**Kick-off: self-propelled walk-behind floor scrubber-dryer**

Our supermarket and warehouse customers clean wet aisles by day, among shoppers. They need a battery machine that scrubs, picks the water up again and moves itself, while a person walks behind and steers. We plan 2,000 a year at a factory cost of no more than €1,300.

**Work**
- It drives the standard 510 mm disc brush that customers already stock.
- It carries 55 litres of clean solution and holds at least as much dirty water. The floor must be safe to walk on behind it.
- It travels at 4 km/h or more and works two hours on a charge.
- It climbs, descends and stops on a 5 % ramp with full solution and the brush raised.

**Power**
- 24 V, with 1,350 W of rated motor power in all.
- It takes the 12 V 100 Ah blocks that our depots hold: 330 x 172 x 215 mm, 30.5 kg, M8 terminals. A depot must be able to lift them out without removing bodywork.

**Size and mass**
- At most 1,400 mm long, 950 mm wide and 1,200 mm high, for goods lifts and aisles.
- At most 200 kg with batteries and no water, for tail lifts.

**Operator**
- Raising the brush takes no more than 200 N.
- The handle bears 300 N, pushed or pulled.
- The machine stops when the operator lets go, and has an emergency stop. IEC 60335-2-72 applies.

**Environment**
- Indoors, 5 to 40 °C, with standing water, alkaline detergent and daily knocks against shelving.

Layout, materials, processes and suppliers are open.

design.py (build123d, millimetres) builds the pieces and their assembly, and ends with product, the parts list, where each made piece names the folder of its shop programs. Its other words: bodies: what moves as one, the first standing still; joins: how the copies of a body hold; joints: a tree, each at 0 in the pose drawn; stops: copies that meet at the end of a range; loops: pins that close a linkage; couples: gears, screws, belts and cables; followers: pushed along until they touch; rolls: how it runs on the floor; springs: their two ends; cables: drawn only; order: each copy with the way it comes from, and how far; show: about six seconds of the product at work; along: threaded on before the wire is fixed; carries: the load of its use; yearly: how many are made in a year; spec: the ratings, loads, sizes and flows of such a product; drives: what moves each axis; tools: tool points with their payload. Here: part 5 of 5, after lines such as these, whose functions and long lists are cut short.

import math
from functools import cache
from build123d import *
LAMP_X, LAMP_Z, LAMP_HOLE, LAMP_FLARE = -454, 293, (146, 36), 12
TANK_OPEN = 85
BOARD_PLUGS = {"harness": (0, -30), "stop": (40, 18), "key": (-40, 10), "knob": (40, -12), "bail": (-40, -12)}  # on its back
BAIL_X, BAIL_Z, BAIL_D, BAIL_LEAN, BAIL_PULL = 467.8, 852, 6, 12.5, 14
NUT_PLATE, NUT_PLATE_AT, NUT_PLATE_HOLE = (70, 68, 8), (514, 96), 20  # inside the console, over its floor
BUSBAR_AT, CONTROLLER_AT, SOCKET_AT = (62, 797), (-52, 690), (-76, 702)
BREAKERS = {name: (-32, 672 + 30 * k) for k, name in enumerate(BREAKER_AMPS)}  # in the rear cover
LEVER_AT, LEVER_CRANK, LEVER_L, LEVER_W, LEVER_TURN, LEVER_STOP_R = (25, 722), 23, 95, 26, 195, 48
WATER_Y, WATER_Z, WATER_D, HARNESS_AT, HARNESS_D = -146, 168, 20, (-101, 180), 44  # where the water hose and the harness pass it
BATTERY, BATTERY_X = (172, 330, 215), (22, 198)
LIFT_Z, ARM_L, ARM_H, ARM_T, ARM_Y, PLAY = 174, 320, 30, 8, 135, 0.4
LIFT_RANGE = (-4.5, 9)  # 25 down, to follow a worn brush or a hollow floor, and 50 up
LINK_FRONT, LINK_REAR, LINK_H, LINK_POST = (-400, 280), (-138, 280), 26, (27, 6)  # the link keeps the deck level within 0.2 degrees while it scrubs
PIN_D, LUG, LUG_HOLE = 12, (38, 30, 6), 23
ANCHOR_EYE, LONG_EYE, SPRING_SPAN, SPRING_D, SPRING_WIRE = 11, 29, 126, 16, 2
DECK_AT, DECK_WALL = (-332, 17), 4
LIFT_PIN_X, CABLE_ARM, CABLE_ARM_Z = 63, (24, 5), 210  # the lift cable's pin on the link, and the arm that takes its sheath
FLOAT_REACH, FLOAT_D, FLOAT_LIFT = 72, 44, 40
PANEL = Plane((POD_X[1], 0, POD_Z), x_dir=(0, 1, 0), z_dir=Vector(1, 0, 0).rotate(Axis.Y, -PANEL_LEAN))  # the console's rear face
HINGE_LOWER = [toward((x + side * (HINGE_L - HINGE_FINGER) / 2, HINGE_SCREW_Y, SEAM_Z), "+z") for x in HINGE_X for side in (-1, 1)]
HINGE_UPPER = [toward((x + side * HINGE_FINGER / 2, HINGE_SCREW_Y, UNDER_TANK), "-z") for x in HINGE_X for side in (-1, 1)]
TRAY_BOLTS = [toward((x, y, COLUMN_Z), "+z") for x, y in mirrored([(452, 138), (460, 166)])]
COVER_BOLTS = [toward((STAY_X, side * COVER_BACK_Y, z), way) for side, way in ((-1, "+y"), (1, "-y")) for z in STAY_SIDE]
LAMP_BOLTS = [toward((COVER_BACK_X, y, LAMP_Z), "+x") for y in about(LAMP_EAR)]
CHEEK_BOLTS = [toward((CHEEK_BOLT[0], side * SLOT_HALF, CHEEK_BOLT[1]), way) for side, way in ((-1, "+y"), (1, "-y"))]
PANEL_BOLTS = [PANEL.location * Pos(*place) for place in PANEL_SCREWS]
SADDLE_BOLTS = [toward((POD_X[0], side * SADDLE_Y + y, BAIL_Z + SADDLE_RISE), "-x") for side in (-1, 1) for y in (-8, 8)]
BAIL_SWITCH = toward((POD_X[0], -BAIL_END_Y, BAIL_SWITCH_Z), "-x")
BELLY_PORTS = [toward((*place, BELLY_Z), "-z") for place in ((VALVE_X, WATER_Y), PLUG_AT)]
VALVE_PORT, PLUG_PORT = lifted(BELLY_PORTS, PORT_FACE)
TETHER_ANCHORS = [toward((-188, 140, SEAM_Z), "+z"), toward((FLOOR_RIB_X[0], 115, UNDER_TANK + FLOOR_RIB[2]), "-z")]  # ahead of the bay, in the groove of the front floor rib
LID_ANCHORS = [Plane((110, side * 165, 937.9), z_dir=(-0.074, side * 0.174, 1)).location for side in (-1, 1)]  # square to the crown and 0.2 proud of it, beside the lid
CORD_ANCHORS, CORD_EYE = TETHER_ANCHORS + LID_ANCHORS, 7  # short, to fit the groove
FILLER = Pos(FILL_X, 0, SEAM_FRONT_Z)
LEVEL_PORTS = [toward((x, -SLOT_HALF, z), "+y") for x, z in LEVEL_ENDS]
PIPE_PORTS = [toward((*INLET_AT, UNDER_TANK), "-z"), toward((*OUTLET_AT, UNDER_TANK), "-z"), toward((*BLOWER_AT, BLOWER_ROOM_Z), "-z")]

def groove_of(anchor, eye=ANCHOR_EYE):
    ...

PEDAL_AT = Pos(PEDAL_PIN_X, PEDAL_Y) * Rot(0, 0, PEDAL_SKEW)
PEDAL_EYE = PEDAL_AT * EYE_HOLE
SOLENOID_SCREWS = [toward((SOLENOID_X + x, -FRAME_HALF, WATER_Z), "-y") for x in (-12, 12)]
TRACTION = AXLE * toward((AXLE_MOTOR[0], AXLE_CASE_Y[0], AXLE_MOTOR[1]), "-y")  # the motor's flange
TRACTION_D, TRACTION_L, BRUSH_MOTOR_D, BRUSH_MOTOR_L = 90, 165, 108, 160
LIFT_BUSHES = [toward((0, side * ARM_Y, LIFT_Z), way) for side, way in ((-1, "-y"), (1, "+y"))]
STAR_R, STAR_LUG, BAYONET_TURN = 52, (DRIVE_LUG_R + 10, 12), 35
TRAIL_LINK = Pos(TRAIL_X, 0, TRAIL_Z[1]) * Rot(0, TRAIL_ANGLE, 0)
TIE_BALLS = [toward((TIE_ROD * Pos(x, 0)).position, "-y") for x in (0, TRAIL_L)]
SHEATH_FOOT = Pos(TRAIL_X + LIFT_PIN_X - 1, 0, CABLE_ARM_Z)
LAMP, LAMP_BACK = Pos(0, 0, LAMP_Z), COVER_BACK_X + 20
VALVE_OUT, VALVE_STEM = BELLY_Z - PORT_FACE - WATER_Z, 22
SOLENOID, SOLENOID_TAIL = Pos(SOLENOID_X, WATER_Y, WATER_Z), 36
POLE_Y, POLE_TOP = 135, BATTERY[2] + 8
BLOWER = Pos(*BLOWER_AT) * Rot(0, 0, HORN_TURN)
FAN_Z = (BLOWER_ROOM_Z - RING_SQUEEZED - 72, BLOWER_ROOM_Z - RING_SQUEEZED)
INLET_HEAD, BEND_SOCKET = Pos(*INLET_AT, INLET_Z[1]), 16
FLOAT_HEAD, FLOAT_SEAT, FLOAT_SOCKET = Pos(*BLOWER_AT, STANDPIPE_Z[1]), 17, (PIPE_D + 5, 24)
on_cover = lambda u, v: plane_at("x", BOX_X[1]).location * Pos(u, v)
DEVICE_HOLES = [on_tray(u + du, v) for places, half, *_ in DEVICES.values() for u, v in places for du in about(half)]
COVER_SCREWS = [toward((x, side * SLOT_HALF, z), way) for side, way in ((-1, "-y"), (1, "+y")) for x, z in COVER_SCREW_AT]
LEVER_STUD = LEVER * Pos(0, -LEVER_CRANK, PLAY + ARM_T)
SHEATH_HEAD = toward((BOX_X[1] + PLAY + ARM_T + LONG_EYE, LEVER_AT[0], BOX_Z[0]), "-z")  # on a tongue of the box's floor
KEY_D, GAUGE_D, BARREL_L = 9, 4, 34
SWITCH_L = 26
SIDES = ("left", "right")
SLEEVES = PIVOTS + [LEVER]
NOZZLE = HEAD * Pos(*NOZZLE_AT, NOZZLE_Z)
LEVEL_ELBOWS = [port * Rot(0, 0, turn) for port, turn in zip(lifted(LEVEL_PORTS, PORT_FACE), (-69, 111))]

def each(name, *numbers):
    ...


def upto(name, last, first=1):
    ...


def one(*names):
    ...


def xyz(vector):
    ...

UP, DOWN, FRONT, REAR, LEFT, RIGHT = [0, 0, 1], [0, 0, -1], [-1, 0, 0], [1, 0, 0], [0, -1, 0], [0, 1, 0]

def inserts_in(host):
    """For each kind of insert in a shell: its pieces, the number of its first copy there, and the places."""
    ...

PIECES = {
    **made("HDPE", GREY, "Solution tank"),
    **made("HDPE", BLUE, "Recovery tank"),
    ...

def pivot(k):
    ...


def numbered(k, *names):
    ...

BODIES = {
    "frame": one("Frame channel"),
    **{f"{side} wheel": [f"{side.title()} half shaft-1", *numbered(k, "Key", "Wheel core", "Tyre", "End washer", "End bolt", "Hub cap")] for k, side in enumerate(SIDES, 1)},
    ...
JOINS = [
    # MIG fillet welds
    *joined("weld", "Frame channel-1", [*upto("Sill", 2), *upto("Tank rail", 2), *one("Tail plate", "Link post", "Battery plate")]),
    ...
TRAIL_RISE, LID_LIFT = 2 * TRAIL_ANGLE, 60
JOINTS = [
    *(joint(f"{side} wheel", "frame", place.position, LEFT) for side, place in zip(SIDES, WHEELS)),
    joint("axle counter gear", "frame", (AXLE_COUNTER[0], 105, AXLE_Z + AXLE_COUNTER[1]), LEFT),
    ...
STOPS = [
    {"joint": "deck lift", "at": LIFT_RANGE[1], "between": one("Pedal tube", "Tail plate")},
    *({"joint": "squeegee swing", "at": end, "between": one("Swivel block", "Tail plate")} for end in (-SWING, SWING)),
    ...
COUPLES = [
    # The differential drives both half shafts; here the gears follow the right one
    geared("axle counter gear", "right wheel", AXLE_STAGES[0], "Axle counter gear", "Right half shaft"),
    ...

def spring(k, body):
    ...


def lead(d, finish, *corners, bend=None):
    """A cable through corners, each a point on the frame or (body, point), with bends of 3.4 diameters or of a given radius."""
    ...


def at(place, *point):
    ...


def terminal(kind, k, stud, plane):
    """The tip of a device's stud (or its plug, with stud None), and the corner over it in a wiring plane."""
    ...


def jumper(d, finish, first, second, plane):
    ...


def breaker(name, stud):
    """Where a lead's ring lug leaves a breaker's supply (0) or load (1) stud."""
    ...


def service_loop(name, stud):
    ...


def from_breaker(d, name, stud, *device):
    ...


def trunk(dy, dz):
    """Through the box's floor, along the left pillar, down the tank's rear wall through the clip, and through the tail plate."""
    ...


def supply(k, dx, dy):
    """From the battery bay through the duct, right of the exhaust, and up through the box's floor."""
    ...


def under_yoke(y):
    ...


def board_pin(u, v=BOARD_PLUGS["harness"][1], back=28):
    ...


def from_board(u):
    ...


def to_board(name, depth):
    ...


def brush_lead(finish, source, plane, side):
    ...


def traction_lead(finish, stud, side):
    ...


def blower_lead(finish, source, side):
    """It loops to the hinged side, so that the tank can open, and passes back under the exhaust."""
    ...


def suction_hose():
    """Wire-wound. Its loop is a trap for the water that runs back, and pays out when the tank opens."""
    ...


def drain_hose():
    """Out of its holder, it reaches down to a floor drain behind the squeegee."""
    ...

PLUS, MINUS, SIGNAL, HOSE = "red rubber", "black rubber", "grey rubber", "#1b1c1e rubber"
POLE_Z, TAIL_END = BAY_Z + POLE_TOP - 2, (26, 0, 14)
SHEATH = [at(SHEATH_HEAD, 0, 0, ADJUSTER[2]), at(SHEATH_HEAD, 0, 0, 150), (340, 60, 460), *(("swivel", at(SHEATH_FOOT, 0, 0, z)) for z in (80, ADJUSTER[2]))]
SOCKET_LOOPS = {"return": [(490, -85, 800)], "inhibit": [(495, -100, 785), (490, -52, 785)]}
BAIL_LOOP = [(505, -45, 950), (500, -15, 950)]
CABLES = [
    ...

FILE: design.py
    lead(9, MINUS, (BATTERY_X[1] + 10, POLE_Y, POLE_Z), (268, POLE_Y, POLE_Z), (274, 70, 490), *supply(0, 5, -6), *terminal("busbar", 0, 2, 520)[::-1]),
    *(from_breaker(4, name, 0, "contactor", 0, 0) for name in ("Charge", "Control")),
    *(from_breaker(5, name, 0, "contactor", 0, 1) for name in ("Brush", "Vacuum", "Traction")),
    from_breaker(6, "Brush", 1, "contactor", 1, 0),
    from_breaker(5, "Vacuum", 1, "contactor", 2, 0),
    from_breaker(5, "Traction", 1, "controller", 0, 0),
    jumper(5, MINUS, ("busbar", 0, 0), ("controller", 0, 1), 500),
    brush_lead(PLUS, ("contactor", 1, 1), 514, 1),
    brush_lead(MINUS, ("busbar", 0, 1), 498, -1),
    blower_lead(PLUS, ("contactor", 2, 1), 1),
    blower_lead(MINUS, ("busbar", 0, 2), -1),
    traction_lead(PLUS, 3, 1),
    traction_lead(MINUS, 2, -1),
    lead(4, SIGNAL, *terminal("controller", 0, None, 495), *trunk(0, 0), at(TRACTION, 0, 79, TRACTION_L + 17), at(TRACTION, 0, 37, TRACTION_L + 17)),
    lead(4, PLUS, *(at(on_cover(*SOCKET_AT), 3, 0, z) for z in (-BARREL_L, -52)), breaker("Charge", 1)),
    lead(4, MINUS, *(at(on_cover(*SOCKET_AT), -3, 0, z) for z in (-BARREL_L, -52)), *SOCKET_LOOPS["return"], *terminal("busbar", 0, 0, 490)[::-1]),
    lead(3, SIGNAL, *(at(on_cover(*SOCKET_AT), 0, 4, z) for z in (-BARREL_L, -50)), *SOCKET_LOOPS["inhibit"], *terminal("controller", 0, None, 484)[::-1]),
    lead(2, PLUS, *from_board(12), *service_loop("Control", 1), breaker("Control", 1)),
    lead(2, MINUS, *from_board(-12), terminal("busbar", 0, 0, 0)[0]),
    *(lead(4, SIGNAL, *from_board(9 - 3 * k), *terminal("contactor", k, None, 502)[::-1]) for k in range(3)),
    lead(4, SIGNAL, *from_board(-9), *terminal("controller", 0, None, 490)[::-1]),
    lead(4, SIGNAL, *from_board(-2), (494, -50, 740), *trunk(9, 0), at(SOLENOID, 0, 52, 28), at(SOLENOID, 0, 20, 28)),
    lead(4, SIGNAL, *from_board(-6), (490, -60, 740), *trunk(-9, 0), *under_yoke(-80), (-135, -110, 205), (-330, -100, 300), (-370, 0, LAMP_Z), (LAMP_BACK, 0, LAMP_Z)),
    to_board("stop", BARREL_L),
    to_board("key", BARREL_L),
    to_board("knob", 16),
    lead(3, SIGNAL, at(BAIL_SWITCH, 0, 0, -SWITCH_L), at(BAIL_SWITCH, 0, 0, -SWITCH_L - 12), *BAIL_LOOP, *board_pin(*BOARD_PLUGS["bail"], 14)[::-1]),
    # Water: tank, valve and strainer, solenoid valve, nozzle over the brush; the level tube; suction hose and drain hose
    lead(12, "clear", at(VALVE_PORT, -38, 0, VALVE_OUT), at(SOLENOID, SOLENOID_TAIL, 0, 0)),
    lead(12, "clear", at(SOLENOID, -SOLENOID_TAIL, 0, 0), (115, WATER_Y, WATER_Z), (50, -118, 140), (-60, -110, 140), ("yoke", (-130, -85, 165)), ("deck", at(NOZZLE, 75, 0, 14)), ("deck", at(NOZZLE, *TAIL_END))),
    lead(12, "clear", *(at(elbow, *TAIL_END) for elbow in LEVEL_ELBOWS)),
    suction_hose(),
    drain_hose(),  # a wire-wound stretch hose, which draws out when the tank opens
    # The squeegee's Bowden cable and its sheath. The wire is 13 longer than drawn, so that the blades bend and follow the floor
    lead(2, "steel", ("squeegee lever", groove_of(LEVER_STUD, LONG_EYE)), at(SHEATH_HEAD, 0, 0, -20), *SHEATH[1:-1], ("swivel", at(SHEATH_FOOT, 0, 0, -20)), ("upper link", at(TRAIL_LINK, LIFT_PIN_X, 0, PIN_D / 2)), bend=60),
    lead(5, "black plastic", *SHEATH, bend=60),
    # The open tank's tether: polyester cord, folded once in the groove of the front floor rib
    lead(4, "black fabric", at(TETHER_ANCHORS[0], 0, 0, CORD_EYE), (-191, -120, 602), (-159, -120, 602), ("recovery tank", at(TETHER_ANCHORS[1], 0, 0, CORD_EYE))),
    # The lid's catch: a rubber cord, which is unhooked at one side to take the lid off
    lead(5, "black rubber", *(("recovery tank", point) for point in (at(LID_ANCHORS[0], 0, 0, CORD_EYE), (110, -130, 963), (110, 0, 971), (110, 130, 963), at(LID_ANCHORS[1], 0, 0, CORD_EYE)))),
]


# ---------------------------------------------------------------- Order of assembly
def put(copies, way=None, travel=40, **more):
    return {"put": [copies] if isinstance(copies, str) else copies, **({"from": way, "travel": travel} if way else {}), **more}


def driven(name, places, travel=35, first=1):
    """One step for each way in which these copies go in along their own axes; name may be the several pieces of a unit."""
    steps = {}
    for k, place in enumerate(places, first):
        steps.setdefault(tuple(xyz(place.z_axis.direction)), []).extend(numbered(k, *([name] if isinstance(name, str) else name)))
    return [put(copies, list(way), travel) for way, copies in steps.items()]


def group(name, way, travel, *steps):
    return [{"group": name, "steps": list(steps)}, put(f"@{name}", way, travel)]

def inserts(host):
    return [step for names, first, places in inserts_in(host) for step in driven(names, places, 30, first)]


def bolted_pivot(k):
    way = xyz(SLEEVES[k - 1].z_axis.direction)
    return [*(put(copy, way, travel) for copy, travel in zip(pivot(k), (12, 8, 32))), put(pivot(k)[3], xyz(-Vector(way)), 18)]


def roller_on(k, *parts):
    return [put(f"Roller screw-{k}", DOWN, 65), put(list(parts), UP, 42), put(f"Roller nut-{k}", UP, 15)]


PANEL_OUT = xyz(PANEL.z_dir)
PANEL_IN = xyz(-PANEL.z_dir)
ORDER = [
    put("Frame channel-1"),
    put("Tail plate-1", REAR),
    put(upto("Sill", 2), DOWN),
    put(one("Lug", "Swivel foot"), REAR),
    put("Link post-1", FRONT, 60),
    put("Tank rail-1", LEFT),
    put("Tank rail-2", RIGHT),
    put(upto("Tank bearer", 2), UP),
    put("Battery plate-1", UP),
    put(one("Harness grommet", "Hose grommet"), REAR, 12),
    put(["Anchor-1", *upto("Foot anchor", 2)], DOWN, 20),
    {"group": "yoke", "steps": [put("Yoke tube-1"), put("Lift arm-1", LEFT), put("Lift arm-2", RIGHT), put(["Lug-2", "Pedal lug-1"], REAR), *driven("Lift bush", LIFT_BUSHES, 15)]},
    put("@yoke", path=[[0, 0, -11], [-230, 0, 0]]),
    put("Lift shaft-1", LEFT, 360),
    put(upto("Shaft clip", 2), FRONT, 25),
    *group("pedal", xyz(PEDAL_AT.x_axis.direction), 230, put("Pedal tube-1"), put("Pedal riser-1", RIGHT), put("Pedal pad-1", UP)),
    put("Pedal pin-1", UP, 70),
    put("Pin clip-1", REAR, 22),
    put("Eye bolt-1", path=[xyz(PEDAL_EYE.z_axis.direction * 36), [0, 0, -120]]),
    put("Eye nut-1", xyz(-PEDAL_EYE.z_axis.direction), 12),
    put("Spring-1", DOWN, 20),
    put("Solenoid valve-1", path=[[0, 75, 0], [0, 0, -120]]),
    *driven("Solenoid screw", SOLENOID_SCREWS),
    put("Level link-1", RIGHT),
    *bolted_pivot(4),
    *group("swivel", REAR, 60, put("Swivel block-1"), put("Cable arm-1", UP), put("Adjuster nut-1", UP), put("Cable adjuster-1", UP), put("Adjuster nut-2", DOWN, 12)),
    put("Swivel pin-1", UP, 85),
    put("Pin clip-2", REAR, 22),
    put("Trailing link-1", REAR, 40),
    *group("carrier", REAR, 40, put("Carrier-1"), put("Carrier post-1", UP), put(each("Anchor", 2, 3), DOWN, 20)),
    put(upto("Link pin", 3), LEFT, 45),
    put(upto("Pin clip", 5, 3), REAR, 22),
    put(upto("Rod washer", 2), LEFT, 10),
    put(["Tie rod-1", *upto("Rod ball", 2)], LEFT, 20),
    put(upto("Rod bolt", 2), LEFT, 60),
    put(upto("Rod nut", 2), RIGHT, 15),
    put("Spring-2", LEFT, 20),
    put("Spring-3", RIGHT, 20),
    *group(
        "lower tank", UP, 100,
        put("Solution tank-1"), *inserts("Solution tank"), *driven("Port boss", BELLY_PORTS), *driven("Level boss", LEVEL_PORTS), *driven("Port seal", BELLY_PORTS), *driven("Level seal", LEVEL_PORTS),
        put(one("Water valve", "Valve handle"), DOWN), put("Drain plug-1", DOWN), *driven("Hose elbow", LEVEL_ELBOWS, 15, 2), put("Cord anchor-1", UP, 20), put("Harness clip-1", REAR), put("Tray screw-7", REAR),
        put(upto("Lower leaf", 2), UP), *driven("Hinge screw", HINGE_LOWER),
    ),
    put(upto("Front tank screw", 2) + upto("Tank screw", 2), DOWN),
    put([*one("Transaxle case", "Traction stator", "Traction rotor", "Traction brake", "Brake lever", "Axle counter gear", "Left half shaft", "Right half shaft"), *upto("Traction bearing", 2), *upto("Axle bearing", 2), *upto("Axle seal", 2)], DOWN, 80),
    put(upto("Axle screw", 4), DOWN),
    *(put(numbered(k, "Caster plate", "Caster fork", "Caster wheel"), DOWN) for k in (1, 2)),
    put(upto("Caster screw", 8), DOWN, 15),
    put("Key-1", REAR, 10),
    put("Key-2", REAR, 10),
    *(put(numbered(k, *names), way, 45) for k, way in ((1, LEFT), (2, RIGHT)) for names in (("Wheel core", "Tyre"), ("End washer",), ("End bolt",), ("Hub cap",))),
    *group(
        "brush head", DOWN, 260,
        put("Deck-1"),
        *group("skirt", UP, 110, put("Skirt-1"), put("Skirt bristles-1", DOWN)),
        put(one("Left deck bracket", "Right deck bracket"), UP), put(upto("Bracket screw", 4), UP), put("Hose elbow-1", UP), *roller_on(1, "Deck roller-1", "Deck roller hub-1"),
        put([*one("Gearbox case", "Brush stator", "Brush rotor", "Brush counter gear", "Brush shaft", "Brush seal"), *upto("Brush bearing", 2), *upto("Brush motor bearing", 2)], UP, 120),
        put(upto("Gearbox screw", 4), DOWN), put("Key-3", REAR, 10),
        *group("drive hub", DOWN, 60, put("Drive boss-1"), put("Drive star-1", DOWN)),
        put("End washer-3", DOWN), put("End bolt-3", DOWN),
        put(one("Brush plate", "Brush bristles"), DOWN, 40, turn={"at": [*DECK_AT, 0], "axis": UP, "angle": BAYONET_TURN}),
    ),
    *bolted_pivot(1), *bolted_pivot(2), *bolted_pivot(3),
    *group(
        "front cover", FRONT, 220,
        put("Front cover-1"), *inserts("Front cover"), put(one("Lamp body", "Lamp optic"), REAR), *driven("Lamp screw", LAMP_BOLTS), put("Cover stay-1", RIGHT), put("Cover stay-2", LEFT), *driven("Stay screw", COVER_BOLTS),
    ),
    *(put(each("Stay screw", k, k + 1), path=[[0, 0, -40], [-20, -side * 65, 0], [0, 0, -125], [-150, 0, 0]]) for k, side in ((5, -1), (7, 1))),
    *group(
        "squeegee", REAR, 90,
        put("Squeegee beam-1"),
        *group(
            "blades", DOWN, 75,
            put("Front blade-1"), put("Blade core-1", REAR, 10), put("Blade core-2", REAR, 10), put("Rear blade-1", REAR, 10), put(upto("Clamp bolt", 2) + upto("Wing bolt", 2), DOWN, 70),
        ),
        put(upto("Support bracket", 2), UP), put(upto("Black knob", 2), UP, 20),
        *(step for k in (1, 2) for step in group(f"support {k}", DOWN, 25, put(numbered(k, "Support fork", "Support wheel")), put(f"Support nut-{k}", UP))),
        put(each("Black knob", 3, 4), UP, 20),
        *(step for k in (1, 2) for step in roller_on(k + 1, *numbered(k, "End roller", "End roller hub"))),
        put("Squeegee cuff-1", UP),
    ),
    put(upto("Yellow knob", 2), UP, 22),
    put(upto("Battery", 2), UP, 400),
    put([*upto("Pole bolt", 3), "Main fuse-1"], UP),
    put("Fuse bolt-1", UP),
    *group(
        "console", UP, 230,
        put("Console-1"), *inserts("Console"),
        *(put(f"Nut plate-{k}", path=[[-1.5, -side * NUT_PLATE_AT[1], 0], [0, 0, 55], [120, 0, 0]]) for k, side in ((1, -1), (2, 1))),
        *group("tray", DOWN, 40, put("Tray-1"), put("Tray cheek-1", LEFT), put("Tray cheek-2", RIGHT), put(upto("Device nut", len(DEVICE_HOLES)), FRONT)),
        put(upto("Console screw", 4), DOWN, 20), put(["Console grommet-1", *upto("Box grommet", 2)], DOWN, 15), put(one("Bail switch", "Switch plunger"), FRONT), put("Switch nut-1", REAR),
        *driven("Panel spacer", PANEL_BOLTS, 10),
        *group(
            "panel", PANEL_OUT, 50,
            put("Panel-1"), put(upto("Standoff", 4), PANEL_OUT), put("Panel gasket-1", PANEL_IN), put(one("Keypad", "Stop button", "Key switch"), PANEL_OUT), put(one("Potentiometer", "Potentiometer shaft", "M22 nut", "M19 nut"), PANEL_IN),
            put("M10 nut-1", PANEL_OUT), put("Speed knob-1", PANEL_OUT), put("Knob screw-1", RIGHT, 10), put("Control board-1", PANEL_IN), put(upto("Board screw", 4), PANEL_IN),
        ),
        *driven("Panel screw", PANEL_BOLTS),
        put([*one("Busbar", "Traction controller"), *upto("Contactor", 3)], REAR),
        *driven("Device screw", DEVICE_HOLES),
    ),
    *driven("Tray screw", TRAY_BOLTS + CHEEK_BOLTS, 21),
    put("Bail-1", FRONT), put(upto("Saddle", 2), FRONT), *driven("Saddle screw", SADDLE_BOLTS),
    *group(
        "rear cover", REAR, 120,
        put("Rear cover-1"), put(upto("Clinch nut", 4), FRONT), put(each("Cover nut", 1, 2), RIGHT), put(each("Cover nut", 3, 4), LEFT), put(upto("Lever stop", 2), REAR), put(one("Charge socket", "Socket cap"), REAR), put("M22 nut-2", FRONT),
        put([f"{name} breaker-1" for name in BREAKERS], FRONT), put(upto("Breaker boot", len(BREAKERS)), REAR, 15),
        put("Squeegee lever-1", REAR), *bolted_pivot(5), put("Cable stud-1", REAR),
    ),
    *driven("Cover screw", COVER_SCREWS, 12), put("Adjuster nut-3", DOWN), put("Cable adjuster-2", DOWN), put("Adjuster nut-4", UP, 15),
    put("Hose holder-1", REAR), put(upto("Holder screw", 2), REAR), put("Drain end-1", UP, 32),
    *group(
        "upper tank", UP, 150,
        put("Recovery tank-1"), *inserts("Recovery tank"), put(upto("Upper leaf", 2), DOWN), *driven("Hinge screw", HINGE_UPPER, 35, 5), put(upto("Tank foot", 2), DOWN), *driven("Cord anchor", CORD_ANCHORS[1:], 20, 2), *driven("Pipe boss", PIPE_PORTS),
        put(one("Inlet pipe", "Outlet pipe", "Standpipe"), DOWN, 320), put(upto("Pipe cuff", 2), DOWN), put(upto("Hose clip", 2), DOWN, 50),
        put(one("Inlet bend", "Debris basket"), path=[[0, 0, BEND_SOCKET + 1], [-90, 0, 0], [0, 0, 200]]), put(one("Float cage", "Float sleeve", "Float filter", "Float ball"), UP, 215), put("Lid seal-1", UP),
        put("Blower ring-1", DOWN, 70), put(one("Blower case", "Blower rotor"), DOWN, 70), put("Blower ring-2", DOWN, 100), put(upto("Blower spacer", 3), DOWN), put("Blower plate-1", DOWN, 100), put(upto("Blower screw", 3), DOWN, 70),
        *group("silencer", xyz(BLOWER.x_axis.direction), 30, put("Exhaust silencer-1"), put("Hose clip-3", xyz(-BLOWER.x_axis.direction), 20)),
    ),
    put(upto("Hinge pin", 2), FRONT, 88),
    put("Lid-1", UP, LID_LIFT),
    put("Fill cap-1", UP, 14),
]

SHOW = [
    {"move": {"deck lift": LIFT_RANGE[1], "squeegee lever": LEVER_TURN}, "seconds": 0.7},
    {"move": {"deck lift": 0, "squeegee lever": 0}, "seconds": 0.7},
    {"light": True, "move": {"bail": BAIL_PULL}, "seconds": 0.3},
    {"move": {"roll": 350, "brush": 720, "fan": 1440, "squeegee swing": 20}, "seconds": 1.2, "steady": True},
    {"move": {"roll": 700, "brush": 1440, "fan": 2880, "squeegee swing": -20}, "seconds": 1.2, "steady": True},
    {"move": {"bail": 0, "squeegee swing": 0}, "seconds": 0.4},
    {"move": {"recovery tank": TANK_OPEN}, "seconds": 1},
    {"move": {"recovery tank": 0}, "seconds": 0.8},
]

product = {
    "name": "Walk-behind floor scrubber",
    "yearly": 2000,
    "pieces": PIECES,
    "bodies": BODIES,
    "joins": JOINS,
    "joints": JOINTS,
    "stops": STOPS,
    "loops": [
        {"between": ["level link", "deck"], "at": [LINK_FRONT[0], ARM_Y + ARM_T / 2, LINK_FRONT[1]], "axis": RIGHT},
        {"between": ["lower link", "squeegee"], "at": xyz(TIE_BALLS[1].position), "axis": RIGHT},
    ],
    "couples": COUPLES,
    "followers": [{"joint": "plunger", "between": one("Switch plunger", "Bail"), "toward": -1}],
    "springs": [spring(1, "pedal"), spring(2, "squeegee"), spring(3, "squeegee")],
    "rolls": {"along": FRONT, "wheels": [[f"{side} {body}", f"{name}-{k}"] for k, side in enumerate(SIDES, 1) for body, name in (("wheel", "Tyre"), ("caster wheel", "Caster wheel"), ("support wheel", "Support wheel"))]},
    "drives": [
        # One 300 W motor gives 20 N m at the differential; each wheel is listed with its half
        *({"joint": f"{side} wheel", "by": one("Transaxle case", f"{side.title()} half shaft"), "rated": 10, "peak": 30, "speed": 720, "brake": True} for side in SIDES),
        {"joint": "brush", "by": one("Brush stator", "Brush rotor"), "rated": 30, "peak": 75, "speed": 900},
        {"joint": "fan", "by": one("Blower case", "Blower rotor"), "rated": 0.22, "peak": 0.5, "speed": 96000},
    ],
    "tools": [{"on": "Brush plate-1", "at": [*DECK_AT, 0], "payload_kg": 0}],  # the brush only rests on the floor; the payload is the solution
    "carries": [{"on": ["Solution tank-1"], "newtons": 540}],  # 55 litres of solution
    "cables": CABLES,
    "order": ORDER,
    "show": SHOW,
    "spec": {
        "size": [None, 850, 1050], "grams": 180000, "volts": 24, "watts": 1350,
        "flows": [
            {"of": "water", "bar": 0.05, "in": xyz(at(FILLER, 0, 0, -20)), "out": xyz(at(VALVE_PORT, -36, 0, VALVE_OUT)), "bore": 6},
            {"of": "air", "bar": 0.12, "in": xyz(at(FLOAT_HEAD, -FLOAT_REACH, 0, -2)), "out": xyz(at(BLOWER, 0, 0, FAN_Z[1] - 3)), "bore": 18},
        ],
    },
}
